Hand-over note: indoor guard robot, after the visit to the building-service company.

They guard offices and shops at night and can't staff every lobby. They want a wheeled robot with two arms, a face and an all-round camera on top. It patrols alone, and a remote operator takes over to speak with visitors, press lift buttons and hand things over. The arms must copy the operator's, elbow position included. People should recognise it as a guard at a glance. They would take 40 a year.

What they need:

- Standing height 1,800 mm, so the camera sees over people. Mass 54 kg.
- A base within 660 by 420 mm, and passage through 800 mm doorways.
- At least 0.6 m/s, and 1:12 access ramps with the arms drawn in. It must also move sideways in a lift cabin.
- Old floors: one wheel may stand 8 mm higher than the others, and it must still steer.
- The face and shoulders must change height by at least 550 mm, to talk to seated and standing visitors.
- Each arm reaches at least 700 mm from shoulder to fingertip and carries 1 kg at any angle. The fingertips open at least 60 mm.
- It must not tip on a level floor with both laden arms stretched out forward, or one sideways.
- Four hours on a charge, at an average of 200 W.
- It works among the public. It has to notice glass walls and stair edges, and stop when it touches someone. A stop button on the robot must cut all motion, and a laden arm must not drop freely when its power goes.

It is used indoors only, on dry or freshly mopped floors. Their own staff will change batteries and covers, with hand tools.

Processes and suppliers are open.

# The design

**1. What the brief asks of the structure**

The payload sits 759 mm from the shoulder, so 1 kg alone asks 9.81 × 0.759 = 7.4 N m. With the arm's own weight I estimate 18 N m at both shoulder axes, 7.6 at the upper-arm twist and elbow, and 2.3 at the wrist bend. On a 1:12 ramp, 54 kg pulls back with 54 × 9.81 / 12 = 44 N.

**2. Four mecanum wheels, the rear pair on a rocker**

Two driven wheels with castors would climb the ramp but can't move sideways. Four mecanum wheels can, if all four touch the floor. On a rigid chassis an 8 mm bump lifts one clear. So the rear pair sits on a rocker with 2 degrees each way, which is 286 × sin 2° = 10 mm across the track. Four coil springs centre it.

Each wheel has a geared motor of 3.5 N m: 4 × 3.5 / 0.076 = 184 N against the ramp's 44 N. Spring-applied brakes of 0.04 N m behind 43:1 gears hold 4 × 0.04 × 43 / 0.076 = 90 N.

The battery lies between the wheels, low down. It holds 25.6 V × 40 Ah = 1,024 Wh.

**3. A short column and a fork that rises out of it**

With the guide blocks directly behind the chest, the column would have to stand about 265 mm taller, behind the head. That puts bulk and mass high on a narrow base. I put the blocks lower and carry the chest on a two-pronged carriage. It passes the belt's idler and comes out of the housing through two slots, which a hinged flap covers. The extrusion ends at 1,270 mm, and only a 30 mm mast goes on up to the camera.

Chest, head and laden arms weigh about 16.6 kg, or 163 N. The motor gives 4.2 N m / 19.1 mm = 220 N through a toothed belt, and a brake holds the load. With both arms level, the carriage's two 39 by 12 mm legs see about 56 N m: 56,000 / (2 × 936) = 30 MPa, and about 47 where the screw wells cut into them.

**4. Seven axes, with a gear stage where the servo is too weak**

Six axes would place the hand but not the elbow, so each arm has seven. A 6.5 N m servo directly on the shoulder falls far short of 18 N m. Through 19 and 57 teeth it gives 6.5 × 3 × 0.95 = 18.5 N m. The elbow's 25 and 51 teeth give 12.6 N m.

That servo doesn't fit a 60 mm arm tube, so the twists use hollow strain-wave servos of 7.8 and 5 N m. Small 2.5 N m servos drive wrist and gripper.

**5. Keeping tooth forces off the servo**

A pinion bolted to the servo's horn is simplest. But its teeth push with 6,500 / (14.25 × cos 20°) = 485 N, and a servo bearing of this class takes about 40 N. So each pinion runs between a ball bearing and a bronze bush, and the servo's serrated shaft floats inside it and passes only torque. The price is play: 1.2 degrees at the pinion, 0.4 at the shoulder.

**6. Metal carries, plastic covers**

A printed arm tube could carry the load, but it would creep and let the gear centres drift. In each link a milled 6061 frame and a reamed gear plate make a fork round the hinge shaft and hold the 57 mm centres. Printed shells close over them. Shoulder and elbow drums stay printed, with both seats for the bearings' metal carriers bored in one pass. Upper arm and forearm use the same frame and shells.

**7. Safe among people**

- Sonars hear glass. Dipped range sensors look for edges; the front one sees the floor 460 mm ahead of the front wheels.
- Rubber safety edges all round the base and a two-contact stop button drop paired relays. Edges at front and rear alone would miss a touch when the robot moves sideways. At the flanks they stand 196 − 190 = 6 mm beyond the side guards, and switch after 2.
- Arms, lift and wheels halt when an arm servo's current strays either way, by 30% of its rated value, from what pose, load and motion need. At the shoulder that is 0.3 × 18.5 = 5.6 N m, or 7 N at the fingertips and 19 N at the elbow. A push straight along a stretched arm turns no joint, so the wheels don't drive the way such an arm points. Nor does a sideways push on the shoulder, which stands 180 + 48 − 196 = 32 mm beyond the safety edges. So the robot moves sideways only with its upper arms hanging 7 degrees outward: the elbows then stand 300 × sin 7° = 37 mm further out than the shoulders, and are touched first. A 1 kg load taken up or handed over at full reach changes the shoulder's torque by 7.4 N m, which halts the robot too; the operator confirms the new load, and it goes on.
- Arm brakes would add mass at every joint. Instead the relay shorts the arms' rail through 1 ohm, and the motors brake themselves.
- A printed cap with a brass badge and a cape-shaped back cover make the guard's figure.

**Making 40 a year**

- Covers, drums and hands: PA12, powder-printed and mostly painted. No moulds, so bosses and screw wells are built in. Most round seats get 0.35 mm of play or are bored.
- Chassis, rocker, deck, bulkheads: 3 mm S235, laser-cut, folded where needed. Chest cheeks and bracket: S355. The rocker's corners are welded.
- Visor: polycarbonate sheet, vacuum-formed.
- Column: sawn 6063 extrusion. Carriage: 6061 plate, cut and milled.
- Link frames and gear-plate spacers: milled 6061, with reamed dowel holes.
- Gears: 16MnCr5, hobbed, case-hardened, ground at the fits.
- Shafts: turned 7075 in the arms, C45 at the wheels.
- Bought: wheels, motors, servos, bearings, rails, belt, battery, computer, sensors, display.

**Cables**

An energy chain beside the column takes power and data to the chest. From there one four-wire chain per arm runs through the hollow shafts, crosses each hinge near its axis, and hangs in open loops at the wrist.

**Assembly and service**

1. Fit front wheels, bulkheads and rocker to the chassis, then the deck with computer and router.
2. Raise the battery from below on its tray. To change it, put the robot on blocks, take off the splash guard, pull the plug and undo four screws.
3. Build the column with rails, belt and carriage, and bolt it down.
4. Add housing, mast and base covers.
5. Build each chest side on the bench and bolt it to the carriage's bracket.
6. Build the arms outward from the shoulder, thread the cables, then close the shells.
7. Fit neck, head, visor, chest shell and cap. Test stop circuit and brakes.

**Check against the brief**

| Target | Verdict |
|---|---|
| 40 a year | Met: of moulds and dies, only the visor's forming tool and the column's extrusion die are needed |
| Height 1,800 mm | Met: 1,800, arms down |
| Mass 54 kg | Missed: estimate 58.9 kg. Aluminium saves 1 − 2.7 / 7.85 = 0.66 of a steel sheet's weight, so at least 4.9 / 0.66 = 7.4 of the base's some 10 kg of sheet must change over, and more to make up for thicker sheet and a second stop button, with stiffness and tipping worked out again |
| Base 660 × 420 mm | Met: 598 × 392 over the safety edges |
| 800 mm doorway | Met: about 550 with elbows bent forward |
| 0.6 m/s, sideways motion | Met: 0.72 m/s; mecanum wheels |
| 1:12 ramp | Met: 184 N drive and 90 N brake against 48 N at 58.9 kg |
| 8 mm under one wheel | 10 mm of travel, and the lightest wheel on each axle keeps some 140 − 43 = 97 N; steering to be tested |
| Height change 550 mm | Met: 610 between the buffers, 610 − 2 × 8 = 594 between the limit switches |
| Reach 700 mm | Met: 300 + 265 + 205 = 770 |
| 1 kg per arm | To be tested: 18 of 18.5 N m at the shoulder, 7.6 of 7.8 at the twist, 2.3 of 2.5 at the wrist bend |
| Opening 60 mm | Met: about 70 |
| No tipping | Met forward: the arms ask about 26 N m net and the 44 kg base gives 69; sideways to be tested |
| Four hours at 200 W | 1,024 / 200 = 5.1 h by capacity; to be tested |
| Copies the elbow | Seven axes can place it, but the shoulder turns at only 168 / 3 = 56 degrees a second; to be tested with an operator |
| Recognised as a guard | To be tested with visitors |
| Patrols alone; speaks and presses lift buttons by remote control | LiDAR, cameras, router, speaker and microphone fitted; software and operation to be tested |
| Glass and stair edges | Sensors fitted; to be tested |
| Stop on touch | Missed for the base: its safety edges go all round, but it rolls further than they give. To be tested for the arms: one should halt at 7 N on the fingertips and 19 N on the elbow, plus what the friction in its gears hides |
| Freshly mopped floors | A splash guard covers the power board; to be tested |
| Service with hand tools | Met for base covers. Not shown for the battery: with tray and pads it is 3 + 147 + 20 = 170 mm high and its way out, under the chassis' front floor, is 36 high, so the 58.9 kg robot must be raised at least 170 − 36 = 134 mm, and a jack or ramp for that has to be worked out; missed for the lower column housing, which needs the chest off first. It must be split, and the pieces' way out worked out, past the cables behind the column and out of the upper housing's rim |
| Stop; no free fall | Relays cut all drives, but missed from the front, where no button is in reach; a laden arm should sink at about 15 degrees a second; to be tested |

Weak spots:

- At 8 mm the rocker's springs take 1.6 × 7.7 / 0.286 = 43 N off one wheel on each axle, which carries some 140 N. Springs three times as stiff would take off 129 N and leave hardly any grip there. Steering, and the sideways lean on such soft springs, are to be tested.
- After a touch at full speed the robot still rolls about 0.17 m, and 0.36 m down a ramp. So the controller holds it to 0.3 m/s within 1 m of people and of edges, seen or on its map. From there it rolls 0.3² / (2 × 90 / 58.9) = 0.03 m, and 0.06 m down a ramp. That is still too far: once switched, the edges give only 9 − 2 = 7 mm before the skirt meets a shin, and 6 − 2 = 4 before a side guard does. Deeper edges, stronger brakes or a lower speed must be worked out before release.
- Pinion play shows as about 5 mm at the fingertips for each geared joint when the load reverses, and the teeth's backlash adds about 3.
- Where the link frame steps from ear to ribs, a depth of 2 mm would see about 190 MPa in bending. So the step is 5 mm deep and reaches outward into a room in the plain shell: 190 × (2 / 5)² = 30 MPa, which even doubled at the sharp corner stays under the 97 MPa fatigue strength of 6061-T6. That is the first thing to test with 1 kg.
- The stop button is at the back only. A second one must go on the chest's front, with its wires through the energy chain. It stands out 39 mm, so a place clear of the depth camera's view has to be worked out, and room for four more wires at the chain's ties and the housing's slit.
- The servo bought must have the serration and recess that the pinions are cut for.

**Not yet safe to meet visitors**

The model that follows has neither the lighter base, nor the split lower housing, nor the stop button on the chest, and all three hold up its release, as does the roll after a touch.

design.py (build123d, millimetres) builds the pieces and their assembly, and ends with product, the parts list, where each made piece names the folder of its shop programs. Its other words: bodies: what moves as one, the first standing still; joins: how the copies of a body hold; joints: a tree, each at 0 in the pose drawn; stops: copies that meet at the end of a range; couples: gears, screws, belts and cables; followers: pushed along until they touch; rolls: how it runs on the floor; springs: their two ends; order: each copy with the way it comes from, and how far; show: about six seconds of the product at work; along: threaded on before the wire is fixed; bends: pressed aside as the other moves; yearly: how many are made in a year; spec: the ratings, loads, sizes and flows of such a product; drives: what moves each axis; tools: tool points with their payload; harnesses: wires and cables with their ends, holds and runs, cut to length; tolerances: datums, sizes and fits that matter, by piece. Part 1 of 6:

FILE: design.py
"""Dual-arm avatar guard robot: mecanum base, belt lift, two seven-axis arms, display head and camera mast."""

import math
from collections import defaultdict, namedtuple
from contextlib import contextmanager
from functools import cache

from build123d import *


# ---- Pose: J1 to J7 from the hanging arm, and each axis' range. Side 1 is the robot's left (+x), -1 its right.
POSE = {1: (-4, 7, 38, 17, 34, 4, 36), -1: (113, 92, 57, 140, 62, 10, 15)}
RANGES = ((-60, 180), (-10, 135), (-90, 90), (0, 145), (-90, 90), (-80, 80), (-90, 90))
LIFT_RANGE = (-200, 410)  # the top of the head goes from 1,040 to 1,650
FINGER_SWING = 22  # opens the tips by 70
ROCKER_SWING = 2

# ---- Running gear and chassis
WHEEL_R, WHEEL_X, WHEEL_Y = 76, 143, 160
ROLLERS, ROLLER_R, ROLLER_L = 12, 11, 52
SHEET, BEND_R = 3, 3
WALL_X, FLANGE_X, CHASSIS_Y, FLOOR_Z, DECK_Z = 103, 128, 225, 36, 200
DECK_TOP = DECK_Z + SHEET
BAY_Y, ROCKER_HALF, ROCKER_TOP, ROCKER_GAP = 122, 36.7, 114, 3.6
ROCKER_RIM, CORNER_GAP, RELIEF_R = WHEEL_R + 16, 0.2, 1.5  # the rocker's sides and welded corners
SPRING_WIRE, SPRING_D, SPRING_COILS, SPRING_FREE, SPRING_L = 1.5, 11, 5.5, 26, 22  # four of them centre the rocker, 7.7 N m a degree: soft enough to leave each wheel its grip on an 8 mm bump
SPRING_Y, SPRING_TONGUE, SPRING_SEAT = 20, 7, ROCKER_TOP + ROCKER_GAP - SPRING_L
TAIL_Y = 2 * WHEEL_Y - BAY_Y
FLOOR_END, EDGE_BREAK = SHEET - BAY_Y - 0.5, 0.3  # the floor's two cut edges lie below the skirt, and are broken
BULKHEADS = ((BAY_Y, 1), (TAIL_Y, -1), (-BAY_Y, -1))  # the web's outer face, and the way it looks
BULKHEAD_SCREW_Y, BULKHEAD_SCREW_Z, BULKHEAD_PLAY = 17, (66, 118, 170), 0.4  # a side, for folding and coats
PIVOT_D, PIVOT_SCREW_X = 12, 11
MOTOR_PCD, MOTOR_PILOT, MOTOR_SOCKET = 37, 25, (0, 28, -66)
WHEEL_MOTOR_L, WHEEL_BRAKE_D, WHEEL_BRAKE_L = 80, 37, 13
MOTOR_SLOT, MOTOR_PASS = 9, 47  # the shaft's slot, along which a motor gets past the opposite one
AXLE_BLOCK_L, AXLE_BEARINGS, AXLE_SEAT, AXLE_END, KEY_Z = 26, (0, 17), 32, 58, 45
KEY = (18, 4, 3.5)  # DIN 6885 for a 12 shaft: length, width, the seat's floor from the axis
MOTOR_KEY, MOTOR_KEY_Z, KEYWAY_R, KEYWAY_L = (12, 3, 2.2), 6.5, 5.4, 14.5  # the key that the gear motor's 8 shaft takes, and the axle's keyway
BATTERY, BATTERY_PLAY, BATTERY_SOCKET_Z, PLUG_NOTCH = (186, 230, 147), 4, 50, (24, 56)
DECK_SCREWS = [(s * 118, y) for s in (1, -1) for y in (-205, -8, 150)]
TRAY_X, TRAY_EAR_Y, TRAY_TABS, WALL_FOOT = 123, 76, (25, 65), FLOOR_Z + 11
TRAY_SCREWS = [(s * 114, way * sum(TRAY_TABS) / 2) for s in (1, -1) for way in (1, -1)]
SPLASH_X, SPLASH_Y, SPLASH_WALL, SPLASH_SCREWS = 172, 78.5, 2, [(116, y) for y in (-70, 70)]

# ---- Base covers. Rows: height, half width, front, back, front radius, back radius
COVER = 3
SKIRT_Z, SEAM_Z, LID_TOP, LID_SPLIT = 58, 158, 312, 40
SKIRT = [(SKIRT_Z, 181, -284, 284, 88, 88), (108, 185, -288, 288, 90, 90), (SEAM_Z, 187, -290, 290, 90, 90)]
LID = [(SEAM_Z + 0.6, 187, -290, 290, 90, 90), (177, 189, -285, 290, 92, 92), (194, 189, -268, 289, 96, 94), (211, 188, -234, 287, 98, 96),
       (236, 185, -190, 283, 100, 100), (272, 177, -142, 276, 100, 104), (LID_TOP, 165, -95, 266, 100, 110)]
WELL_Z, WELL, WELL_BACK = 330, (160, 114), 98  # the trough in which the column stands
NOTCH = [(-98, SKIRT_Z - 1), (98, SKIRT_Z - 1), (80, 90, 6), (-80, 90, 6)]
WINDOW, WINDOW_BACK = [(92, 160), (200, 160), (200, 185), (112, 185, 8)], -185
WINDOW_GLUE = 0.2  # a side, filled with epoxy: it takes up the scatter of both prints
FLANK_PANEL = [(-30, 163, 5), (30, 163, 5), (46, 190, 3), (-46, 190, 3)]
SKIRT_LUGS = [(s * 157, y) for s in (1, -1) for y in (85, 170)]
LID_LUGS = {-1: [(150, -30), (138, -100)], 1: [(150, 112), (115, 218)]}
HOOD = [(LID_TOP, 155, WELL_BACK, 256, 15, 100), (350, 158, WELL_BACK, 257, 15, 100), (395, 147, WELL_BACK, 250, 15, 92), (434, 122, WELL_BACK, 232, 15, 75), (460, 84, WELL_BACK, 200, 15, 50)]
HOOD_SCREWS = [(s * 138, 140) for s in (1, -1)]
GUARD = [(LID_TOP + 0.3, 165, -90, 266, 120, 110), (400, 182, -90, 278, 120, 118), (485, 190, -90, 282, 120, 120), (570, 180, -90, 274, 120, 120), (640, 158, -90, 255, 120, 120), (700, 128, -90, 228, 120, 120)]
GUARD_RIM = [(-52, LID_TOP), (-18, 400), (40, 485), (130, 570), (205, 636), (260, 690)]
GUARD_POSTS, GUARD_FOOT, GUARD_FOOT_X = [(26, 520), (26, 620)], (122, 345), 160
GUARD_SEAM = 1.6  # between the guards at the back, for the scatter of three prints
CAPE = [(800, 178, -60, 225, 20, 95), (870, 168, -60, 213, 20, 88), (942, 153, -60, 194, 20, 75), (990, 136, -60, 171, 20, 60), (1016, 122, -60, 154, 20, 49)]
CAPE_FRONT, CAPE_HEM = 30, [(30, 804), (120, 826), (235, 868)]
CAPE_POSTS = [(s * 62, 905) for s in (1, -1)]
STOP_AT = (0, 222, 935)  # the stop button
TURRET_Y, TURRET_W, TURRET_TOP, SLIT_Z, LIDAR_Z = -215, 80, 285, (264, 274), 226
LIDAR_SCREWS = [(x, TURRET_Y + y) for x in (-20, 20) for y in (-20, 20)]
TURRET_SCREW = (TURRET_Y - 18, 221)

# ---- Electrics. Boards: length, width; their holes stand BOARD_INSET from the edges
BOARD_T, BOARD_INSET, BOARD_LIFT = 1.6, 4.5, 5
POWER_BOARD, DRIVER_BOARD, CHEST_BOARD = (150, 100), (72, 62), (96, 72)
POWER_Z, DRIVER_Z, LIFT_DRIVER_AT = 108, 151, (69, 188)
COMPUTER_AT, COMPUTER, PORT_Y = (-36, 213), (130, 42, 100), -6
COMPUTER_PORTS = {"network": ("RJ45", -52), "lidar": ("USB-A", -34), "floor camera": ("USB-A", -19), "mast camera": ("USB-A", -4), "lamp": ("JST XH 2", 10),
                  "chest": ("USB-A", 24), "power board": ("USB-A", 39), "supply": ("pluggable 3.81 2", 55)}
ROUTER_AT, ROUTER, ROUTER_PORTS = (-72, 171), (80, 25, 74), (-10, 14)
RANGER, RANGER_LENSES, RANGER_SCREWS, RANGER_LEDGE = (26, 16, 12), [(-5.5, 6), (5.5, 6)], [(-7, 2), (7, 2)], 4
RANGER_R, RANGER_Z, RANGER_DIP = 67, 170, 20  # from the middle of each of the skirt's corners; they see the floor 430 beyond the axles and 340 beside the wheels
EDGE_RANGER_AT, EDGE_RANGER_DIP = (50, -265, 70), 12  # sees the floor 460 ahead of the front wheels
SONAR, SONAR_EYES, SONAR_END, SONAR_FLANK = (44, 16, 20), [(-13, 10), (13, 10)], (270, 69), (172, -127.5, 166)  # they hear glass, which the optical sensors miss
SAFETY_EDGE, SAFETY_EDGE_END, SAFETY_LEAD_X = (15, 10), 2, 68  # it stands 9 before the skirt and 6 beyond the side guards, and switches after 2; its ends' distance from the bumpers' seam
PANEL_X, PANEL_Y, PANEL_Z, PANEL_PITCH = 69, 266, 250, 30

# ---- Column and lift: inside the housing
COLUMN_X, COLUMN_Y, COLUMN_TOP, COLUMN_WALL, COLUMN_FACE = 60, (54, 124), 1270, 2.5, 4
PLATE = 10
COLUMN_FOOT = DECK_TOP + PLATE
COLUMN_PORTS = [(x, y) for x in (-52, 52) for y in (74, 108)]
FOOT_SCREWS = [(x, y) for x in (-66, 0, 66) for y in (28, 138)]
RAIL_X, RAIL_MID, RAIL_L, RAIL_PITCH, RAIL_H = 45, 850, 816, 60, 28
RAIL_SCREWS = [RAIL_PITCH * (k - 6.5) for k in range(14)]
BLOCK_Z, BLOCK_L, BLOCK_HOLES = (680, 810), 61.4, [(u, v) for u in (-13, 13) for v in (-13, 13)]
BUFFER_D, BUFFER_L, BUFFER_AT = 10, 8, (7.5, 10)
END_STOP, END_STOP_X, END_STOP_SCREWS = (10, 25, 14), 51, [(0, -8.5), (0, 0.5)]
END_STOP_Z = [z + v + way * (BLOCK_L / 2 + BUFFER_L + END_STOP[0] / 2) for z, v, way in zip(BLOCK_Z, LIFT_RANGE, (-1, 1))]
CARRIAGE_Y, PRONG_X, PRONG_SCREWS = (COLUMN_Y[0] - RAIL_H - 12, COLUMN_Y[0] - RAIL_H), (39.5, 64), (1005, 1035, 1065)
PRONG_BACK, PRONG_ROOT, BLOCK_WELL = CARRIAGE_Y[0] + 20, 855, (8, 4.4)  # the prongs tilt 0.35 degrees under both level arms; the screw heads lie sunk in wells
GLIDE_X, GLIDE_Y, GLIDE_Z, GLIDE_SEAT, GLIDE_SCREWS = 5, 4, (662, 766), 10, [(0, 690), (0, 738)]
BELT_PITCH, BELT_W, BELT_Y, PULLEY_TEETH, PULLEY_Z, IDLER_Z = 5, 15, 37, 24, 400, 1230
PULLEY_R = PULLEY_TEETH * BELT_PITCH / (2 * math.pi)
BELT_IN, BELT_OUT = 18.5, 20.3
CLAMP_Z, CLAMP_X, CLAMP_SCREW_Y, CLAMP_SCREWS, CLAMP_BOLTS = 745, 10, 48, (-17.5, 17.5), (-9, 9)
SLIDER_SCREWS, JACK_Y = [(x, 1198) for x in (-7, 7)], 43
IDLER_GUARD, IDLER_GUARD_SCREWS, KEY_HOLE = (24, 17, 1188), [(x, 12) for x in (-7.5, 7.5)], 5.5  # the guard's half width, front and foot; holes for the hex keys
MAGNET, LIMIT_X, LIMIT_FOOT, LIMIT_SCREWS, REED_HOLES = 6, -73, 7, [(91, z) for z in (-6.5, 6.5)], [(x, 7.5) for x in (-7, 7)]
LIMIT_BEYOND = 9  # the magnet stops so far short of the reed's blind middle: each switch opens about 8 before its buffer, and stays open on it
LIMIT_Z, LIMIT_TIES = [CLAMP_Z + v + way * LIMIT_BEYOND for v, way in zip(LIFT_RANGE, (-1, 1))], range(345, 1100, 145)
CHAIN_X, CHAIN_Y, CHAIN_ENDS, CHAIN_BEND_Z, CHAIN_SECTION = 84, (45, 121), (560, 665), 435, (26, 18)
CHAIN_TIE, TOW_TIES, PRONG_TIES, SLIT_CABLE_Z = 14, (574, 673, 772), (895, 945), PRONG_SCREWS[0] - 13.2

# ---- Column housing and panels
HOUSING_Y, HOUSING_SPLIT, SLIT_X, STRIP_X, STRIP_T = (3, 150), 750, 42, 34, 1.5
HOUSING = [(z, half, *HOUSING_Y, 20, 45) for z, half in ((HOUSING_SPLIT, 123), (850, 122.5), (950, 120), (1030, 115), (1105, 108), (1180, 98), (1240, 88), (1296, 76))]
HOUSING_SCREWS = {"lower": [(s * 14, z) for s in (1, -1) for z in (480, 700)], "upper": [(s * 14, z) for s in (1, -1) for z in (1050, 1180)]}
BEIGE_X, BEIGE_Z = 102, (215, 922)
LOW_SLOT, LOW_SLOT_Z = (20, 112), 318
HOUSING_TOP, PRONG_GAP, BRUSH_BACK, BRUSH_T = HOUSING[-1][0], 3, (5, 4), 1.5
FLAP_X, FLAP_Y, FLAP_RISE, FLAP_T, FLAP_SWING, FLAP_LUGS, FLAP_PIN_D = 70, 50, 4, 2.5, 80, (20, 25), 3

# ---- Chest, head, cap and mast
CHEST_Y, CHEST_Z, CHEST_R, CHEST_X, DOME_X = -100, 1010, 88, 73, 122
HATCH_X, HATCH_Z = 47, (-50, 46)
FRAME_X, FRAME_BACK, FRAME_Z = 66, 92, 66  # from the chest's axis
FRAME_SCREWS = [(s * x, z) for s in (1, -1) for x, z in ((14, -4), (26, 52))]
SHELF_T, SHELF_Y, TAB_X, TAB_END = 2, (-36, 86), 50, 44
SHELF_SCREWS, SHELL_SCREWS = [(x, y) for x in (57, -57) for y in (-24, 34)], [(x, 78) for x in (-34, 34)]
DOME_SCREWS = [(y, s * z) for s in (1, -1) for y, z in ((-38, 46), (58, 54))]
CARRIER_Y, CARRIER_T, CARRIER_SCREWS = -56, 4, [(x, z) for x in (57, -57) for z in (-18, 18)]
DEPTH_CAMERA, DEPTH_SCREW_X, DEPTH_SOCKET, CHEST_SLOT = (100, 22, 24), 12, (39, 0, 0), (84, 16)
HAND_CAMERA_Y, CHEST_BOARD_Y = -22, 32
NECK_Y, NECK_D, NECK_FLARE, NECK_TAB, NECK_SCREW_X, HEAD_SCREWS, HEAD_BOSS_Y = -90, 52, 66, 8, 16, [(x, 1144) for x in (-8, 8)], -70
HEAD = [(-152, 105, 1124, 1235), (-143, 108, 1115, 1238), (-126, 110, 1111, 1240), (-104, 110, 1110, 1240), (-82, 107, 1111, 1238), (-64, 98, 1116, 1232), (-52, 82, 1128, 1220), (-47, 62, 1143, 1205)]
VISOR_Z, VISOR, VISOR_DEPTH, VISOR_T, VISOR_GLUE = 1180, (104, 53), 18, 1.8, 0.1
VISOR_FRAME_T, VISOR_LUG_Z, VISOR_SCREWS = 1.5, (1224, 1231), [(x, -139) for x in (-25, 25)]  # the visor's screws lie under the cap
DISPLAY, DISPLAY_Y, DISPLAY_SCREWS = (96, 43), -148, [(x, VISOR_Z + z) for x in (-82, 82) for z in (-20, 20)]
SPEAKER_AT, MICROPHONE_AT, CHIN_Z = (48, -118), (-48, -118), 1120
CAP_Y, CAP_BAND, CAP_CROWN, CAP_Z, CAP_TILT = -112, (90, 62), (120, 84), (1226, 1256, 1288), 17
BADGE_D, BADGE_Y, BADGE_Z = 36, -193, 1289
MAST_Y, MAST_D, MAST_WALL, MAST_TOP, HEIGHT = 89, 30, 4, 1634, 1800
MAST_FOOT = COLUMN_TOP + PLATE
SOCKET_PCD, SOCKET_SCREW_Z, POD_SCREW_Z, POD_SEAT = 52, 23, 1627, 19
POD = [(0, 1618), (48, 1618, 8), (48, 1682, 8), (24, 1682, 3), (24, 1742, 8), (46, 1774, 10), (46, HEIGHT, 8), (0, HEIGHT)]
POD_ROOM = [(0, 1621), (45.5, 1621, 6), (45.5, 1679.5, 6), (21.5, 1679.5, 5), (21.5, 1743, 10), (43.5, 1775, 8), (43.5, HEIGHT - 2.5, 6), (0, HEIGHT - 2.5)]
POD_SCREWS, LENS_Z, LAMP_Z = [(s * x, z) for s in (1, -1) for x, z in ((32, 1786), (34, 1650))], 1760, 1646

# ---- Arms. A link's Z runs along it, Y along its hinge, with the servo's box on +Y
SHOULDER_X, UPPER_ARM, FOREARM, WRIST, LINK_L = 180, 300, 265, 60, 200
TUBE_D, DISC_D, DRUM_D, COLLAR_D, SHELL = 60, 96, 84, 88, 2.5
DRUM_Y, CHEEK_Y, DISC_Y = 32, (42, 46.5), 50
BOX_X, BOX_Y, BOX_Z = 24, 45, 105
CUFF_HOLES = [side + a for side in (0, 180) for a in (-24, 0, 24)]  # degrees round the wrist
SNAP_R, SNAP_ANGLES, BARB = 39, (30, 150, 270), 0.6
# Inside the arms
MODULE, CENTRES, GEAR_W, BACKLASH = 1.5, 57, 6, 0.1
SHOULDER_TEETH, ELBOW_TEETH = (57, 19), (51, 25)
GEAR_PCD, GEAR_HUB, HUB_PLAY, GEAR_ROOT, HORN_PCD = 54, 42, 0.03, 0.35, 16
PINION_BUSH, PINION_STUB = (8, 12, 3), (7.96, 3.5)  # each pinion's outer bearing
PINION_JOURNAL_L, PINION_SHOULDER, PINION_COLLAR = 4.7, (16.6, 0.2), (11, 0.6)  # each pinion lies between a ball bearing and the bush, with 0.4 of end play
PINION_HOUSING_L, PINION_LIP_D, PINION_SPIGOT_PLAY = 4.4, 19.4, 0.01  # that bearing's housing
SERRATION_TEETH, SERRATION_D, SERRATION_SHAFT, SERRATION_HUB = 28, 9, (8.26, 9.75), (8.4, 9.9)  # DIN 5481 8 x 10, under the large servo's horn: pitch, least and greatest diameters
SERRATION_FLOAT, SERRATION_END, SERRATION_BORE = 0.04, 0.5, (8.45, 2.7)  # play on each flank; the bore runs on past the broach, as room for its chips
GEAR_PLATE_X, GEAR_PLATE_Y = 19, CHEEK_Y[0] - SHEET
SPACER_BLOCK, SPACER_DOWELS, SPACER_SCREWS = (21.5, 45), [(x, 26) for x in (-14.5, 14.5)], [(x, 33) for x in (-12.5, 12.5)]  # the gear plate's seat, from the pinion's axis
BRIDGE, BRIDGE_SPAN, BRIDGE_DOWELS = (22, 60, 17.5), 35, [(0, -24), (0, 24)]
BRIDGE_SCREWS = [(x, y) for x in (-6, 6) for _, y in BRIDGE_DOWELS]
DOWEL_D, DOWEL_L, DOWEL_GRIP, DOWEL_PROUD = 3, 8, 0.02, 2.8  # ISO 8734; the hole that keeps one is reamed so much under; how far a locating pair stands out
DIAMOND_D, DIAMOND_LAND, DIAMOND_WAIST, DIAMOND_L = 2.94, 0.8, 2.2, 3  # a diamond pin's head lets two holes' distance be 0.1 off, and holds 0.03 across
DIAMOND_COLLAR, DIAMOND_WELL = (4, 1), (4.2, 1.15)  # its collar sets how deep it is pressed, and lies captive in a well between the two pieces
ELBOW_WALL, ELBOW_PAD_T, ELBOW_PAD_ANGLE = 4.5, 12, 235  # the neck's wall; the drum's wall over the neck's root, and where that lies from +X
ELBOW_WAY = [(-24, -46), (-11.5, -46), (-11.5, -37, 3), (5, -20), (-24, -15)]  # the cable's way from the neck into the drum
BEARINGS = {"6805": (25, 37, 7), "6804": (20, 32, 7), "6902": (15, 28, 7), "6702": (15, 21, 4)}
HINGE_SEAT, HINGE_END = 31, 44
WAVE_WASHER, WAVE_T, WAVE_FREE = (36.5, 31, 1.5), 0.5, 3.4  # outside, inside, fitted height: 80 to 100 N over the drum's scatter, twice the laden arm's weight
LARGE_SERVO, LARGE_RECESS = (40, (-13.75, 44.75), (-47, -3)), (25, -5.2)
LARGE_HOLES, LARGE_SOCKETS = [(x, y) for x in (-14, 14) for y in (-10, 41)], (-14, -32)
SMALL_SERVO = (28.5, (-11.25, 35.25), (-17, 17))
SMALL_HOLES, SMALL_SOCKETS, SMALL_HORN, SMALL_SCREW_SEAT = [(4, -6), (28, 6)], [(-6.8, 27), (6.8, 27)], 19, SMALL_SERVO[0] / 2 + 3
BUS_SOCKET, BUS_RECESS = (11.4, 4.4, 10.8), 4.8  # the servos' sunk Nano-Fit sockets
TWIST_Z, TWIST_D, UPPER_TWIST_D, TWIST_PCD, TWIST_OUT_PCD, TWIST_BORE = (134, 178), 46, 54, 40, 14, 8
TWIST_BACK_DOWELS, TWIST_OUT_DOWELS, TWIST_SOCKET_X = [(0, -12), (0, 12)], [(-TWIST_OUT_PCD / 2, 0), (TWIST_OUT_PCD / 2, 0)], 12
TWIST_BACK_HOLES = [(x, y) for x in (-7.5, 7.5) for _, y in TWIST_BACK_DOWELS]
TWIST_BEARINGS, TWIST_SCREW_Z, SPIGOT_D, SPIGOT_Z, SPIGOT_ANGLES = (180, 191), (182.5, 191.5), 40, (200.5, 209.5), (45, 135, 225, 315)
HUB_D, HUB_END, HUB_BEVEL, HUB_PCD, HUB_BORE = 48, 213, 4, 28, 16
SPIGOT_MID, TWIST_SCREWS = sum(SPIGOT_Z) / 2, [(0, z) for z in TWIST_SCREW_Z]
LINK_SCREWS, CABLE_Y = [(x, 118) for x in (-24.3, 24.3)], -20.5
LINK_WELL_D, LINK_WELL_FLOOR, LINK_WELL_LIP = 6, 4, 9
# The link frame: the servo's bed, two ribs under it that step down to the ear, and two walls that step up, past the plugs, to the twist servo's seat. Steps: end, level
BED_X, BED_Y, BED_T, BED_EAR_R = LARGE_SERVO[0] / 2, DRUM_Y + LARGE_SERVO[2][0], 3, 18
BED_STEPS = ((34, -GEAR_PLATE_Y), (43.5, -33), (102.5, BED_Y), (115, -3), (123, 6), (TWIST_Z[0], 18))
RIB_X, RIB_STEPS, RIB_GAP_Z = (5.5, 11.4), ((43, -CHEEK_Y[0]), (49.5, -38), (56, -35), (TWIST_Z[0], -24.5)), 42  # the second step keeps 5 of depth between ear and ribs
BED_WALL, BED_END_T, BED_CORNER, BED_WINDOW, PLUG_WINDOW = 4, 5, 5.5, (104, 126), (32, 15, 3.5)
BED_TIE_Z, BED_TIE_X, BED_TIE_POCKET = 66, 3.7, (12, 1.5)
J1_BEARINGS, J1_PCD, J1_GEAR_X = (38, 59), 62, 77
EAR, EAR_CAP, GRIP_AT, FINGER_L, FINGER_TEETH, PAD = 24, (32, 2), (-3, 12, 52), 93, 16, (44, 22, 1.5)
FINGER_GEAR_X, FINGER_GEAR_W, FINGER_HUB, FINGER_BORE = GRIP_AT[0] + SMALL_HORN, 3.3, 11, 8
FINGER_SEAT, FINGER_WASHER = EAR + 0.7, (5, 2.2, 0.3)  # the screws end 1 short of the servo's case
FINGER_PIN_SEAT, FINGER_FLANGE, FINGER_FLOAT = GRIP_AT[0] + SMALL_SERVO[2][1], (23, 1.5), 0.1

# ---- Screws: coarse pitch, clearance hole, cap head, key
METRIC = {2: (0.4, 2.4, 3.8, 1.5), 2.5: (0.45, 2.9, 4.5, 2), 3: (0.5, 3.4, 5.5, 2.5), 4: (0.7, 4.5, 7, 3), 5: (0.8, 5.5, 8.5, 4), 6: (1, 6.6, 10, 5), 8: (1.25, 9, 13, 6)}
PILOT = {2.9: 2.3, 3.5: 2.8}
CLINCH = {3: (4.2, 6.3, 1.5), 5: (6.4, 8.7, 2), 6: (8.7, 11, 4)}  # self-clinching nuts: hole, body, height
INSERTS = {"Insert": (3, 4), "Insert M4": (4, 8)}  # brass, for printed pieces: thread, length
SINK = 2.24  # of a countersunk head, ISO 10642
PRINT_PLAY, LEAD_IN = 0.35, 0.5  # of a round part in a printed seat

CUT, KEEP = Mode.SUBTRACT, Mode.INTERSECT
X, Y, Z = Vector(1, 0, 0), Vector(0, 1, 0), Vector(0, 0, 1)
SIDES = (1, -1)


# ================================================================ Sketches and features


def point(axis, along, u, v):
    """The point at `along` on an axis; u, v are the other two coordinates in the order x, y, z."""
    return Vector({"x": (along, u, v), "y": (u, along, v), "z": (u, v, along)}[axis])


def polar(r, angle):
    return r * math.cos(math.radians(angle)), r * math.sin(math.radians(angle))


def circle_of(d, count, start=45):
    return [polar(d / 2, start + 360 * k / count) for k in range(count)]


def outline(corners):
    """A polygon; a corner with a third number is rounded by it."""
    with BuildSketch(mode=Mode.PRIVATE) as sketch:
        with BuildLine():
            Polyline(*[c[:2] for c in corners], close=True)
        make_face()
        for c in corners:
            if len(c) > 2:
                fillet(sketch.vertices().sort_by_distance((*c[:2], 0))[0], c[2])
    return sketch.sketch


def oblong(u0, u1, v0, v1, r=0):
    return outline([(u, v, r) if r else (u, v) for u, v in ((u0, v0), (u1, v0), (u1, v1), (u0, v1))])


def slot(length, width, at=(0, 0), angle=0):
    with BuildSketch(mode=Mode.PRIVATE) as sketch:
        with Locations(at):
            SlotOverall(length, width, rotation=angle)
    return sketch.sketch


def oval(a, b, at=(0, 0)):
    with BuildSketch(mode=Mode.PRIVATE) as sketch:
        with Locations(at):
            Ellipse(a, b)
    return sketch.sketch


def full_oval(a, b, at=(0, 0), n=3.2):
    """A superellipse."""
    bulge = lambda c: math.copysign(abs(c) ** (2 / n), c)
    with BuildSketch(mode=Mode.PRIVATE) as sketch:
        with BuildLine():
            Spline(*[(at[0] + a * bulge(c), at[1] + b * bulge(s)) for c, s in circle_of(2, 24, 7.5)], periodic=True)
        make_face()
    return sketch.sketch


def curved(through, corners):
    """A spline, closed by straight lines through the corners."""
    with BuildSketch(mode=Mode.PRIVATE) as sketch:
        with BuildLine():
            Spline(*through)
            Polyline(through[-1], *corners, through[0])
        make_face()
    return sketch.sketch


def folded(path, t, r):
    """The section of a sheet whose middle follows a path of square bends."""
    p = [Vector(*q) for q in path]
    ways = [(b - a).normalized() for a, b in zip(p, p[1:])]
    sides = []
    for s in SIDES:
        left = [Z.cross(w) * (s * t / 2) for w in ways]
        bends = [(*tuple(p[k + 1] + left[k] + left[k + 1])[:2], r if ways[k].cross(ways[k + 1]).Z * s > 0 else r + t) for k in range(len(ways) - 1)]
        sides.append([tuple(p[0] + left[0])[:2], *bends, tuple(p[-1] + left[-1])[:2]])
    return outline(sides[1] + sides[0][::-1])


def gear_outline(teeth):
    """Involute teeth at 20 degrees, one of them on +x."""
    pitch, angle = MODULE * teeth / 2, math.radians(20)
    base, root, tip = pitch * math.cos(angle), pitch - 1.25 * MODULE, pitch + MODULE
    involute = lambda a: math.tan(a) - a
    half = lambda r: math.degrees((math.pi * MODULE / 2 - BACKLASH) / (2 * pitch) + involute(angle) - involute(math.acos(min(base / r, 1))))
    low = max(base, root + 0.3 * MODULE)
    radii, foot = [low + (tip - low) * k / 4 for k in range(5)], half(low) + math.degrees(0.1 * MODULE / root)
    with BuildSketch(mode=Mode.PRIVATE) as sketch:
        edges = []
        for k in range(teeth):
            a = 360 * k / teeth
            up, down = [Vector(polar(r, a - half(r))) for r in radii], [Vector(polar(r, a + half(r))) for r in radii[::-1]]
            edges += [Edge.make_line(polar(root, a - foot), up[0]), Edge.make_spline(up), Edge.make_three_point_arc(up[-1], polar(tip, a), down[0]), Edge.make_spline(down),
                      Edge.make_line(down[-1], polar(root, a + foot)), Edge.make_line(polar(root, a + foot), polar(root, a + 360 / teeth - foot))]
        add(Face(Wire(edges)))
    return sketch.sketch


def serration(root, tip, play=0):
    """A serrated shaft, with gaps of 60 degrees; with play on each flank, the hole in its hub."""
    flank, pitch = math.radians(30), math.pi * SERRATION_D / SERRATION_TEETH
    half_gap = lambda d: math.degrees((pitch / 2 + (d - SERRATION_D) * math.tan(flank) - 2 * play / math.cos(flank)) / d)
    return outline([polar(d / 2, 360 * k / SERRATION_TEETH + s * half_gap(d)) for k in range(SERRATION_TEETH) for d, s in ((tip, -1), (root, -1), (root, 1), (tip, 1))])


def laid(sketch, axis, along):
    return Pos(point(axis, along, 0, 0)) * ({"x": Plane.YZ, "y": Plane.XZ, "z": Plane.XY}[axis] * sketch)


def prism(sketch, axis, a, b, mode=Mode.ADD):
    """Extrudes a sketch along an axis from a to b."""
    return extrude(laid(sketch, axis, min(a, b)), abs(b - a), dir=point(axis, 1, 0, 0), mode=mode)


def block(x, y, z, mode=Mode.ADD):
    with Locations(tuple(sum(span) / 2 for span in (x, y, z))):
        Box(*(abs(span[1] - span[0]) for span in (x, y, z)), mode=mode)


def both(half):
    return -half, half


def rod(d, axis, a, b, spots=((0, 0),), mode=Mode.ADD):
    with Locations(*[Plane(point(axis, (a + b) / 2, *s), z_dir=point(axis, 1, 0, 0)) for s in spots]):
        Cylinder(d / 2, abs(b - a), mode=mode)


def bore(d, axis, a, b, spots=((0, 0),)):
    rod(d, axis, a, b, spots, CUT)


def peg(d, at, along, length, mode=Mode.ADD):
    with Locations(Plane(Vector(at) + Vector(along).normalized() * (length / 2), z_dir=along)):
        Cylinder(d / 2, length, mode=mode)


def turned(profile, mode=Mode.ADD):
    """Revolves (radius, z) corners about Z."""
    revolve(Plane.XZ * outline(profile), Axis.Z, mode=mode)


def stepped(steps, z, edge=0.3, inside=False, root=0):
    """The (radius, z) contour of (diameter, end) steps that begin at z, with each outside corner chamfered, and each inside one by `root`."""
    s, contour = -1 if inside else 1, []
    for k, (d, end) in enumerate(steps):
        first, last = k == 0 or s * steps[k - 1][0] < s * d, k == len(steps) - 1 or s * steps[k + 1][0] < s * d
        contour += [(d / 2 - s * edge, z), (d / 2, z + edge)] if first else [(d / 2 + root, z)] * bool(root) + [(d / 2, z + root)]
        contour += [(d / 2, end - edge), (d / 2 - s * edge, end)] if last else [(d / 2, end - root)] + [(d / 2 + root, end)] * bool(root)
        z = end
    return contour


Round = namedtuple("Round", "outer inner")


def round_piece(z, outer, inner=(), edge=0.3, root=0):
    return Round(stepped(outer, z, edge, root=root), stepped(inner, z, inside=True) or [(0, z), (0, outer[-1][1])])


def lathe(piece):
    turned(piece.outer + piece.inner[::-1])


Drilling = namedtuple("Drilling", "at along d depth tap thread sink ream blind", defaults=(0, 0, 0, False, False))


def plain(d, axis, face, to, spots, sink=0, ream=False, blind=False):
    """Drilled holes from a face down to a depth."""
    return [Drilling(point(axis, face, *s), point(axis, math.copysign(1, to - face), 0, 0), d, abs(to - face), sink=sink, ream=ream, blind=blind) for s in spots]


def clear(m, axis, face, to, spots, sink=0):
    return plain(METRIC[m][1], axis, face, to, spots, sink)


def sunk(m, axis, face, to, spots):
    return clear(m, axis, face, to, spots, round(SINK * m, 2))


def clinched(m, axis, face, to, spots):
    return plain(CLINCH[m][0], axis, face, to, spots)


def dowelled(axis, face, to, spots, blind=False, tight=False):
    return plain(DOWEL_D - DOWEL_GRIP * tight, axis, face, to, spots, ream=True, blind=blind)


def located(axis, face, to, spots):
    """Press holes for a dowel and a diamond pin, the second with the well for its collar."""
    return dowelled(axis, face, to, spots, tight=True) + plain(DIAMOND_WELL[0], axis, face, face + math.copysign(DIAMOND_WELL[1], to - face), spots[1:], blind=True)


def tapped(m, axis, face, to, spots, blind=False):
    pitch = METRIC[m][0]
    return [h._replace(tap=m, thread=h.depth, depth=h.depth + 3 * pitch * blind) for h in plain(m - pitch, axis, face, to, spots, blind=blind)]


def tapped_round(m, r, z, angles, thread, blind=True):
    pitch = METRIC[m][0]
    return [Drilling(Vector(*polar(r, a), z), Vector(*polar(-1, a)), m - pitch, thread + 3 * pitch * blind, m, thread, blind=blind) for a in angles]


def drill(holes):
    tools = []
    for h in holes:
        mouth = Plane(h.at, z_dir=h.along)
        if h.depth > h.thread:
            tools.append(Solid.make_cylinder(h.d / 2, h.depth, mouth))
        if h.tap:
            tools.append(Solid.make_cylinder(h.tap / 2, h.thread, mouth))
        if h.blind and not (h.tap or h.ream):
            tools.append(Solid.make_cone(h.d / 2, 0, 0.3 * h.d, mouth.offset(h.depth)))
        if h.sink:
            tools.append(Solid.make_cone(h.sink / 2, h.d / 2, (h.sink - h.d) / 2, mouth))
    add(tools, mode=CUT)


def seat(d, axis, mouth, floor, spots=((0, 0),)):
    """A printed seat for a round part, with its lead-in."""
    drill(plain(d + PRINT_PLAY, axis, mouth, floor, spots, d + PRINT_PLAY + 2 * LEAD_IN))


def insert_holes(name, axis, face, way, spots):
    m, length = INSERTS[name]
    bore(m + 1, axis, face, face + way * (length + 1), spots)


def threads(holes):
    return [{"male": False, "d": h.tap, "pitch": METRIC[h.tap][0], "from": list(h.at), "to": list(h.at + h.along * h.thread)} for h in holes if h.tap]


def plan(row, inset=0):
    _, half, front, back, r0, r1 = row
    half, front, back, r0, r1 = half - inset, front + inset, back - inset, r0 - inset, r1 - inset
    return outline([(-half, front, r0), (half, front, r0), (half, back, r1), (-half, back, r1)])


def skin(rows, inset=0, drop=0, past=(0, 0), mode=Mode.ADD):
    """Lofts a cover through its rows; with an inset, the room inside it."""
    heights = [rows[0][0] - past[0], *(r[0] for r in rows[1:-1]), rows[-1][0] + past[1]]
    return loft([laid(plan(r, inset), "z", z - drop) for r, z in zip(rows, heights)], mode=mode)


def mirrored(piece, plane=Plane.YZ):
    with BuildPart() as other:
        add(piece)
        mirror(about=plane, mode=Mode.REPLACE)
    return other.part


def board_holes(size):
    return [(u * (size[0] / 2 - BOARD_INSET), v * (size[1] / 2 - BOARD_INSET)) for u in SIDES for v in SIDES]


def shifted(spots, u, v):
    return [(a + u, b + v) for a, b in spots]


# ================================================================ Covers of base and column

CORNER = (SKIRT[-1][1] - SKIRT[-1][5], SKIRT[-1][3] - SKIRT[-1][5])
CORNERS = {(s, way): Pos(s * CORNER[0], way * CORNER[1], RANGER_Z) * Rot(0, 0, s * (90 + 45 * way)) * Pos(0, -RANGER_R, 0) for way in (-1, 1) for s in SIDES}
RANGERS = {key: at * Rot(RANGER_DIP, 0, 0) for key, at in CORNERS.items()}
EDGE_RANGER = Pos(*EDGE_RANGER_AT) * Rot(EDGE_RANGER_DIP, 0, 0)
END_SONARS = {way: Pos(0, way * SONAR_END[0], SONAR_END[1]) * Rot(0, 0, 90 + 90 * way) for way in SIDES}
FLANK_SONARS = {s: Pos(s * SONAR_FLANK[0], *SONAR_FLANK[1:]) * Rot(0, 0, 90 * s) for s in SIDES}
SAFETY_EDGE_Z = SKIRT_Z - SAFETY_EDGE[1] / 2


def ledge(size, reach):
    """The ledge under a sensor, which looks along -Y"""
    with BuildPart(mode=Mode.PRIVATE) as plate:
        block(both(size[0] / 2), (-reach, size[1] / 2), (-RANGER_LEDGE, 0))
        bore(METRIC[3][1], "z", -RANGER_LEDGE, 0, RANGER_SCREWS)
    return plate.part


def ledge_post(size, profile):
    """Holds a ledge above the skirt's rim"""
    with BuildPart(mode=Mode.PRIVATE) as post:
        prism(outline(profile), "x", *both(size[0] / 2))
    return post.part


def ranger_eyes(*places):
    """Open holes for emitter and receiver, with the wall as a baffle between them."""
    with Locations(*places):
        bore(9, "y", -28, -RANGER[1] / 2, RANGER_LENSES)


def sonar_eyes(*places):
    with Locations(*places):
        bore(18, "y", -28, -SONAR[1] / 2, SONAR_EYES)


def skirt_half(way):
    with BuildPart() as skirt:
        skin(SKIRT)
        skin(SKIRT, COVER, past=(1, 1), mode=CUT)
        block(both(200), (way * 0.3, way * 300), (0, DECK_Z), KEEP)
        for x, y in SKIRT_LUGS:  # ears that hang it from the deck
            s = math.copysign(1, x)
            prism(outline([(s * u, z) for u, z in ((184.5, 130), (185, SEAM_Z - 1), (182, SEAM_Z - 1), (182, DECK_Z), (151, DECK_Z), (151, DECK_Z - 12), (177, 168), (177, 145))]), "y", way * y - 6, way * y + 6)
        bore(PILOT[3.5], "z", DECK_Z - 12, DECK_Z, [(x, way * y) for x, y in SKIRT_LUGS])
        for s in SIDES:
            add(RANGERS[s, way] * ledge(RANGER, 9))
            add(CORNERS[s, way] * ledge_post(RANGER, [(-8, -3.5), (-9, -13), (-21, -13), (-21, -32), (-4, -15), (-4, -3.5)]))
        if way < 0:
            prism(outline(NOTCH), "y", -300, -250, CUT)
            for at in FLANK_SONARS.values():
                add(at * ledge(SONAR, 10))
                add(at * ledge_post(SONAR, [(-10, -2), (-10, -9), (-13, -9), (-12.5, -30), (-5, -16), (-5, -2)]))
        else:
            add(END_SONARS[way] * ledge(SONAR, 13))
            sonar_eyes(END_SONARS[way])
            for z in range(96, 140, 9):  # air inlet
                prism(slot(110, 4, (0, z)), "y", 250, 300, CUT)
    return skirt.part


def make_front_skirt():
    return skirt_half(-1)


def make_rear_skirt():
    return skirt_half(1)


def bumper_half(way):
    with BuildPart() as bumper:
        prism(plan(SKIRT[0]), "z", SKIRT_Z - 12, SKIRT_Z)
        chamfer(bumper.edges().group_by(Axis.Z)[0], 2)
        prism(plan(SKIRT[0], COVER + 0.1), "z", SKIRT_Z, SKIRT_Z + 6)  # the lip that is glued inside the skirt
        prism(plan(SKIRT[0], 6), "z", 0, SEAM_Z, CUT)
        block(both(200), (way * 0.3, way * 300), (0, DECK_Z), KEEP)
        if way < 0:  # the dark plate behind the skirt's notch
            prism(outline([(-92, FLOOR_Z, 5), (92, FLOOR_Z, 5), (92, 94, 8), (-92, 94, 8)]), "y", SKIRT[0][2] + COVER + 0.1, SKIRT[0][2] + 6)
            add([EDGE_RANGER * ledge(RANGER, 15), END_SONARS[way] * ledge(SONAR, 9)])
            ranger_eyes(EDGE_RANGER)
            sonar_eyes(END_SONARS[way])
        prism(slot(18, 7, (-way * SAFETY_LEAD_X, SAFETY_EDGE_Z)), "y", 0, way * 300, CUT)  # the safety edge's plug passes
    return bumper.part


def make_front_bumper():
    return bumper_half(-1)


def make_rear_bumper():
    return bumper_half(1)


@cache
def lid_wall():
    with BuildPart() as lid:
        skin(LID)
        skin(LID, COVER, drop=COVER, mode=CUT)
    return lid.part


def turret_plan(play=0):
    return oblong(*both(TURRET_W / 2 + play), TURRET_Y - TURRET_W / 2 - play, TURRET_Y + TURRET_W / 2 + play, 14 + play)


def lid_half(way):
    with BuildPart() as lid:
        add(lid_wall())
        block(both(200), (LID_SPLIT + way * 0.3, way * 300), (0, 400), KEEP)
        prism(oval(*WELL, (0, WELL_Z)), "y", -300, WELL_BACK, CUT)
        for s in SIDES:
            for x, y in LID_LUGS[way]:  # ledges that lie on the deck
                block((s * (x - 7), s * (186.5 if y < 190 else 181)), (y - 6, y + 6), (DECK_TOP, DECK_TOP + 4))
                bore(3.9, "z", DECK_TOP, DECK_TOP + 4, [(s * x, y)])
        if way < 0:
            prism(turret_plan(0.4), "z", SEAM_Z, LID_TOP, CUT)
            sonar_eyes(*FLANK_SONARS.values())
            with BuildPart(mode=CUT):  # the seam round each flank's pair of eyes
                prism(Pos(SONAR_FLANK[1], 0) * outline(FLANK_PANEL), "x", *both(200))
                prism(Pos(SONAR_FLANK[1], 0) * offset(outline(FLANK_PANEL), -1, mode=Mode.PRIVATE), "x", *both(200), CUT)
                skin(LID, 0.8, mode=CUT)
            for s in SIDES:
                prism(outline([(s * c[0], *c[1:]) for c in WINDOW]), "y", -300, WINDOW_BACK, CUT)
        else:  # openings for the range sensors, under the hood and for the switch panel
            ranger_eyes(*[RANGERS[s, way] for s in SIDES])
            prism(outline([(-158, WELL_BACK - 5), (158, WELL_BACK - 5), (158, 124), (126, 124), (126, 244, 40), (-126, 244, 40), (-126, 124), (-158, 124)]), "z", LID_TOP - 6, LID_TOP, CUT)
            prism(oblong(PANEL_X - 31, PANEL_X + 31, PANEL_Z - 19, PANEL_Z + 19, 6), "y", PANEL_Y, 300, CUT)
            rod(9, "z", LID_TOP - 12, LID_TOP, HOOD_SCREWS)
            bore(PILOT[3.5], "z", LID_TOP - 12, LID_TOP, HOOD_SCREWS)
    return lid.part


def make_front_lid():
    return lid_half(-1)


def make_rear_lid():
    return lid_half(1)


@cache
def make_left_window():
    with BuildPart() as window:
        add(lid_wall())
        prism(offset(outline(WINDOW), -WINDOW_GLUE, mode=Mode.PRIVATE), "y", -300, WINDOW_BACK, KEEP)
        ranger_eyes(RANGERS[1, -1])
    return window.part


def make_right_window():
    return mirrored(make_left_window())


LINER_SCREWS = [(s * 72, -45) for s in SIDES]


def make_well_liner():
    with BuildPart() as liner:
        prism(oval(WELL[0] - 0.3, WELL[1] - 0.3, (0, WELL_Z)), "y", -300, WELL_BACK - 0.3)
        prism(oval(WELL[0] - COVER, WELL[1] - COVER, (0, WELL_Z)), "y", -300, WELL_BACK - COVER, CUT)
        skin(LID, mode=KEEP)
        prism(oblong(*both(HOUSING[0][1] + 0.6), -1, 200, 16), "z", DECK_Z, 400, CUT)
        block(both(TURRET_W / 2 + 0.4), (-300, TURRET_Y + TURRET_W / 2 + 0.4), (DECK_Z, 400), CUT)
        rod(13, "z", DECK_TOP, 229, LINER_SCREWS)  # screw wells
        bore(8, "z", DECK_TOP + 4, 250, LINER_SCREWS)
        bore(3.9, "z", DECK_TOP, 250, LINER_SCREWS)
    return liner.part


def make_lidar_turret():
    with BuildPart() as turret:
        prism(turret_plan(), "z", 190, TURRET_TOP)
        fillet(turret.edges().group_by(Axis.Z)[-1], 4)
        prism(turret_plan(-SHELL), "z", 190, TURRET_TOP - SHELL, CUT)
        block(both(50), (TURRET_Y - 32, 0), (180, DECK_TOP), CUT)  # it stands on the deck
        block(both(50), (-300, TURRET_Y + 22), SLIT_Z, CUT)  # the beam's slit
        block(both(10), (TURRET_Y, 0), (180, DECK_TOP + 10), CUT)  # cable way
        bore(3.2, "x", -50, 50, [TURRET_SCREW])
    return turret.part

def make_rear_hood():
    with BuildPart() as hood:
        skin(HOOD)
        with BuildPart(mode=CUT):
            skin(HOOD, COVER, past=(1, -COVER))
            bore(13, "z", LID_TOP - 1, 470, HOOD_SCREWS)
        for s in SIDES:  # bosses for the guards' feet
            rod(13, "x", s * (GUARD_FOOT_X - 12), s * GUARD_FOOT_X, [GUARD_FOOT])
        bore(PILOT[3.5], "x", *both(GUARD_FOOT_X), [GUARD_FOOT])
        prism(plan(HOUSING[0], -0.6), "z", DECK_Z, 500, CUT)
        bore(8, "z", LID_TOP + COVER, 470, HOOD_SCREWS)
        bore(3.9, "z", LID_TOP, 470, HOOD_SCREWS)
        for z in range(372, 416, 9):  # air outlet
            prism(slot(90, 4, (0, z)), "y", 220, 300, CUT)
    return hood.part


def posts(spots, rows):
    """Screw posts from a back cover to the column housing, still without their holes"""
    with BuildPart() as post:
        rod(13, "y", HOUSING_Y[1], 300, spots)
        skin(rows, COVER / 2, mode=KEEP)
    return post.part


def post_holes(spots):
    bore(8, "y", HOUSING_Y[1] + COVER, 300, spots)
    bore(3.9, "y", HOUSING_Y[1], 300, spots)


@cache
def make_left_guard():
    with BuildPart() as guard:
        skin(GUARD)
        with BuildPart(mode=CUT):  # the room, less a foot that is screwed to the hood
            skin(GUARD, COVER + 0.5, past=(1, 1))
            bore(13, "x", GUARD_FOOT_X, 200, [GUARD_FOOT])
        bore(8, "x", GUARD_FOOT_X + COVER, 200, [GUARD_FOOT])
        bore(3.9, "x", GUARD_FOOT_X, 200, [GUARD_FOOT])
        prism(curved(GUARD_RIM, [(300, GUARD_RIM[-1][1]), (300, LID_TOP)]), "x", GUARD_SEAM / 2, 200, KEEP)
        add(posts(GUARD_POSTS, GUARD))
        post_holes(GUARD_POSTS)
    return guard.part


def make_right_guard():
    return mirrored(make_left_guard())


def make_cape():
    stop = [(STOP_AT[0], STOP_AT[2])]
    with BuildPart() as cape:
        skin(CAPE)
        rod(62, "y", 160, STOP_AT[1], stop)  # seat of the stop button
        skin(CAPE, COVER + 0.5, past=(1, 1), mode=CUT)
        prism(curved(CAPE_HEM, [(CAPE_HEM[-1][0], 1100), (CAPE_FRONT, 1100)]), "x", -200, 200, KEEP)
        add(posts(CAPE_POSTS, CAPE))
        post_holes(CAPE_POSTS)
        bore(56, "y", 160, STOP_AT[1] - COVER, stop)
        bore(22.3, "y", 160, STOP_AT[1], stop)  # IEC 60947 22 mm panel hole
    return cape.part


def housing_bosses(to_column, for_covers):
    """Bosses inside the housing's back"""
    back = HOUSING_Y[1]
    rod(12, "y", COLUMN_Y[1], back - 1, to_column)
    bore(8, "y", COLUMN_Y[1] + 4, back + 1, to_column)
    bore(4.5, "y", COLUMN_Y[1], back, to_column)
    rod(9, "y", back - 11, back - 1, for_covers)
    bore(PILOT[3.5], "y", back - 11, back + 1, for_covers)


def side_hole(z):
    """In the housing's right side, over a limit switch."""
    bore(5, "x", -COLUMN_X, -HOUSING[0][1], [(LIMIT_SCREWS[0][0], z)])


def make_lower_housing():
    with BuildPart() as housing:
        prism(plan(HOUSING[0]), "z", DECK_TOP, HOUSING_SPLIT - 0.3)
        prism(plan(HOUSING[0], COVER + 0.7), "z", HOUSING_SPLIT - 0.3, HOUSING_SPLIT + 6)  # lip for the upper housing
        prism(plan(HOUSING[0], COVER), "z", DECK_TOP, HOUSING_SPLIT - 6, CUT)
        prism(plan(HOUSING[0], COVER + 2.5), "z", DECK_TOP, HOUSING_SPLIT + 6, CUT)
        block(both(100), (HOUSING_Y[0] + COVER, 20), (0, HEIGHT), CUT)
        block(both(STRIP_X + 0.6), (0, 20), (0, HEIGHT), CUT)  # below the chest's travel it closes on the centre strip
        prism(oblong(-84, 84, 150, 430, 25), "y", 120, 160, CUT)  # opens into the hood
        side_hole(LIMIT_Z[0])
        housing_bosses(HOUSING_SCREWS["lower"], [(s * x, z) for s in SIDES for x, z in GUARD_POSTS])
    return housing.part


FLAP_AXIS = (FLAP_Y, HOUSING_TOP + FLAP_RISE)


def make_upper_housing():
    top, inner = HOUSING_TOP, STRIP_X - 4
    with BuildPart() as housing:
        skin(HOUSING)
        skin(HOUSING, COVER, past=(1, -COVER), mode=CUT)
        block(both(SLIT_X), (0, 20), (0, top - COVER), CUT)
        for s in SIDES:  # the carriage rises through the top, under a flap
            block((s * inner, s * SLIT_X), (0, 20), (top - COVER, top), CUT)
            block((s * inner, s * (PRONG_X[1] + PRONG_GAP)), (CARRIAGE_Y[0] - PRONG_GAP, PRONG_BACK + PRONG_GAP), (top - COVER, top), CUT)
            prism(outline([(FLAP_Y - 4, top), (FLAP_Y + 4, top), (FLAP_Y + 4, top + 8, 3.5), (FLAP_Y - 4, top + 8, 3.5)]), "x", s * FLAP_LUGS[0], s * FLAP_LUGS[1])
        bore(FLAP_PIN_D + 0.2, "x", *both(FLAP_LUGS[1]), [FLAP_AXIS])
        bore(42, "z", top - 5, top, [(0, MAST_Y)])
        bore(KEY_HOLE + 1, "z", top - 5, top, [(0, JACK_Y)])  # to tighten the belt
        bore(24, "y", 140, 160, [(0, STOP_AT[2] - 45)])  # the stop button's cable
        side_hole(LIMIT_Z[1])
        housing_bosses(HOUSING_SCREWS["upper"], CAPE_POSTS)
    return housing.part


def make_lift_flap():
    """Shuts the prongs' slots until they lift it. Its heel stops it short of upright, so it always falls back, and its nose rides over the cable ties"""
    front, low, high, half = HOUSING_Y[0] - FLAP_Y, -FLAP_RISE, FLAP_T - FLAP_RISE, FLAP_LUGS[0] - 0.4
    heel = Vector(polar(FLAP_RISE, FLAP_SWING - 90))
    toe = heel + Vector(polar(6, FLAP_SWING))
    with BuildPart() as flap:
        prism(outline([(-5, low), (-5, high), (front + 6, high, 2), (front + 1.5, high + 4), (front, low + 4.5), (front + 5, low, 4)]), "x", *both(FLAP_X))
        prism(outline([(-8, low), (-2, low), (2, low + 1), (heel.X, heel.Y), (toe.X, toe.Y), (0, toe.Y, 2), (-8, high)]), "x", *both(half))
        bore(FLAP_PIN_D + 0.4, "x", *both(half))
    return flap.part


STRIP_SCREWS = [(0, DECK_TOP + PLATE / 2), (0, COLUMN_TOP + PLATE / 2)]


def make_centre_strip():
    x, y = STRIP_X - STRIP_T / 2, STRIP_T / 2
    with BuildPart() as strip:
        prism(folded([(-x, 9), (-x, y), (x, y), (x, 9)], STRIP_T, STRIP_T), "z", DECK_TOP + 0.5, HOUSING[-1][0])
        prism(oblong(*both(LOW_SLOT[0] / 2), LOW_SLOT_Z - LOW_SLOT[1] / 2, LOW_SLOT_Z + LOW_SLOT[1] / 2, 4), "y", 0, STRIP_T, CUT)
        bore(4.5, "y", 0, STRIP_T, STRIP_SCREWS)
        bore(KEY_HOLE, "y", 0, STRIP_T, SLIDER_SCREWS)  # to loosen the idler
    return strip.part


def make_slot_window():
    with BuildPart() as window:
        prism(oblong(*both(LOW_SLOT[0] / 2 + 6), *both(LOW_SLOT[1] / 2 + 4), 4), "z", 0, 2)
    return window.part


def make_beige_panel():
    with BuildPart() as panel:
        prism(oblong(*both((BEIGE_X - SLIT_X) / 2), 0, BEIGE_Z[1] - BEIGE_Z[0], 2), "z", 0, HOUSING_Y[0])
    return panel.part


# ================================================================ Chest, head, cap and camera pod


def make_chest_shell():
    back, inner = FRAME_BACK + 4, CHEST_R - COVER
    with BuildPart() as shell:
        rod(2 * CHEST_R, "x", *both(CHEST_X))
        block(both(CHEST_X), (0, back), both(CHEST_R))
        with BuildPart(mode=CUT):  # the seam round the camera's hatch, whose upper and lower edges run on to the domes
            prism(oblong(*both(HATCH_X + 1), HATCH_Z[0] - 1, HATCH_Z[1] + 1), "y", -100, -50)
            prism(oblong(*both(HATCH_X), *HATCH_Z), "y", -100, -50, CUT)
            for z, way in zip(HATCH_Z, (-1, 1)):
                block(both(CHEST_X), (-100, -50), (z, z + way))
            bore(2 * CHEST_R - 1.6, "x", *both(CHEST_X))
        bore(2 * inner, "x", *both(CHEST_X))
        block(both(CHEST_X - SHELL), (0, back), both(inner), CUT)
        block(both(CHEST_X), (0, back), both(FRAME_Z + 1), CUT)
        prism(slot(*CHEST_SLOT, (0, -4)), "y", -100, -50, CUT)
        prism(slot(2 * back + NECK_D + 1, NECK_D + 1, (0, NECK_Y - CHEST_Y + back), 90), "z", 70, 100, CUT)  # open behind the neck, so that it slides off under the head
        bore(14, "z", -100, -70, [(0, HAND_CAMERA_Y)])  # the hand camera looks down
        for s in SIDES:  # screw wells
            rod(11, "z", s * FRAME_Z, s * (CHEST_R - 1), SHELL_SCREWS)
            bore(6.5, "z", s * (FRAME_Z + COVER), s * CHEST_R, SHELL_SCREWS)
        bore(3.4, "z", *both(CHEST_R), SHELL_SCREWS)
    return shell.part


def make_chest_dome():
    """Z runs outward along the chest's axis, X toward the back."""
    rim, hole, foot = CHEST_X + 0.4, COLLAR_D / 2 + 1, FRAME_X + SHEET
    with BuildPart() as dome:
        revolve(Plane.XZ * curved([(CHEST_R, rim), (86, 90), (78, 106), (63, 117), (hole, DOME_X)], [(hole, rim)]), Axis.Z)
        with BuildPart(mode=CUT):
            revolve(Plane.XZ * curved([(CHEST_R - SHELL, rim), (83.5, 89.5), (76, 104.5), (62, 114.6), (hole - 1, DOME_X - SHELL)], [(hole - 1, rim)]), Axis.Z)
            bore(9, "z", foot, DOME_X, DOME_SCREWS)
        rod(9, "z", foot, rim, DOME_SCREWS)
        insert_holes("Insert", "z", foot, 1, DOME_SCREWS)
    return dome.part


def make_neck():
    foot, top, screws = CHEST_Z + FRAME_Z, CHEST_Z + CHEST_R, [(s * NECK_SCREW_X, NECK_Y) for s in SIDES]
    with BuildPart() as neck:
        rod(NECK_D, "z", foot, CHIN_Z, [(0, NECK_Y)])
        rod(NECK_FLARE, "z", top + 0.4, top + 9, [(0, NECK_Y)])
        chamfer(neck.edges().filter_by(GeomType.CIRCLE).group_by(SortBy.RADIUS)[-1].sort_by(Axis.Z)[-1], (NECK_FLARE - NECK_D) / 2 - 0.3)
        block(both(NECK_D / 2 - 0.1), (NECK_Y, CHEST_Y + FRAME_BACK + 4), (top - COVER, top))  # the tail shuts the chest shell's slot
        block(both(1.5), (NECK_Y, CHEST_Y + SHELF_Y[1]), (foot, top - COVER))
        bore(NECK_D - 8, "z", foot + 4, CHIN_Z, [(0, NECK_Y)])
        prism(oblong(-14, 14, foot + 2, HEAD_SCREWS[0][1] + 7, 3), "y", HEAD_BOSS_Y - NECK_TAB, HEAD_BOSS_Y)  # the head's bracket
        bore(20, "z", foot, foot + 4, [(0, NECK_Y)])
        bore(3.4, "z", foot, foot + 4, screws)
        bore(3.9, "y", HEAD_BOSS_Y - NECK_TAB, HEAD_BOSS_Y, HEAD_SCREWS)
    return neck.part


def head_skin(inset=0, mode=Mode.ADD):
    ys = [HEAD[0][0] - abs(inset) / 3, *(r[0] for r in HEAD[1:-2]), HEAD[-2][0] - inset * 0.7, HEAD[-1][0] - inset]
    loft([laid(full_oval(half - inset, (z1 - z0) / 2 - inset, (0, (z0 + z1) / 2)), "y", y) for y, (_, half, z0, z1) in zip(ys, HEAD)], mode=mode)


HEAD_TOP = max(r[3] for r in HEAD) + 0.5
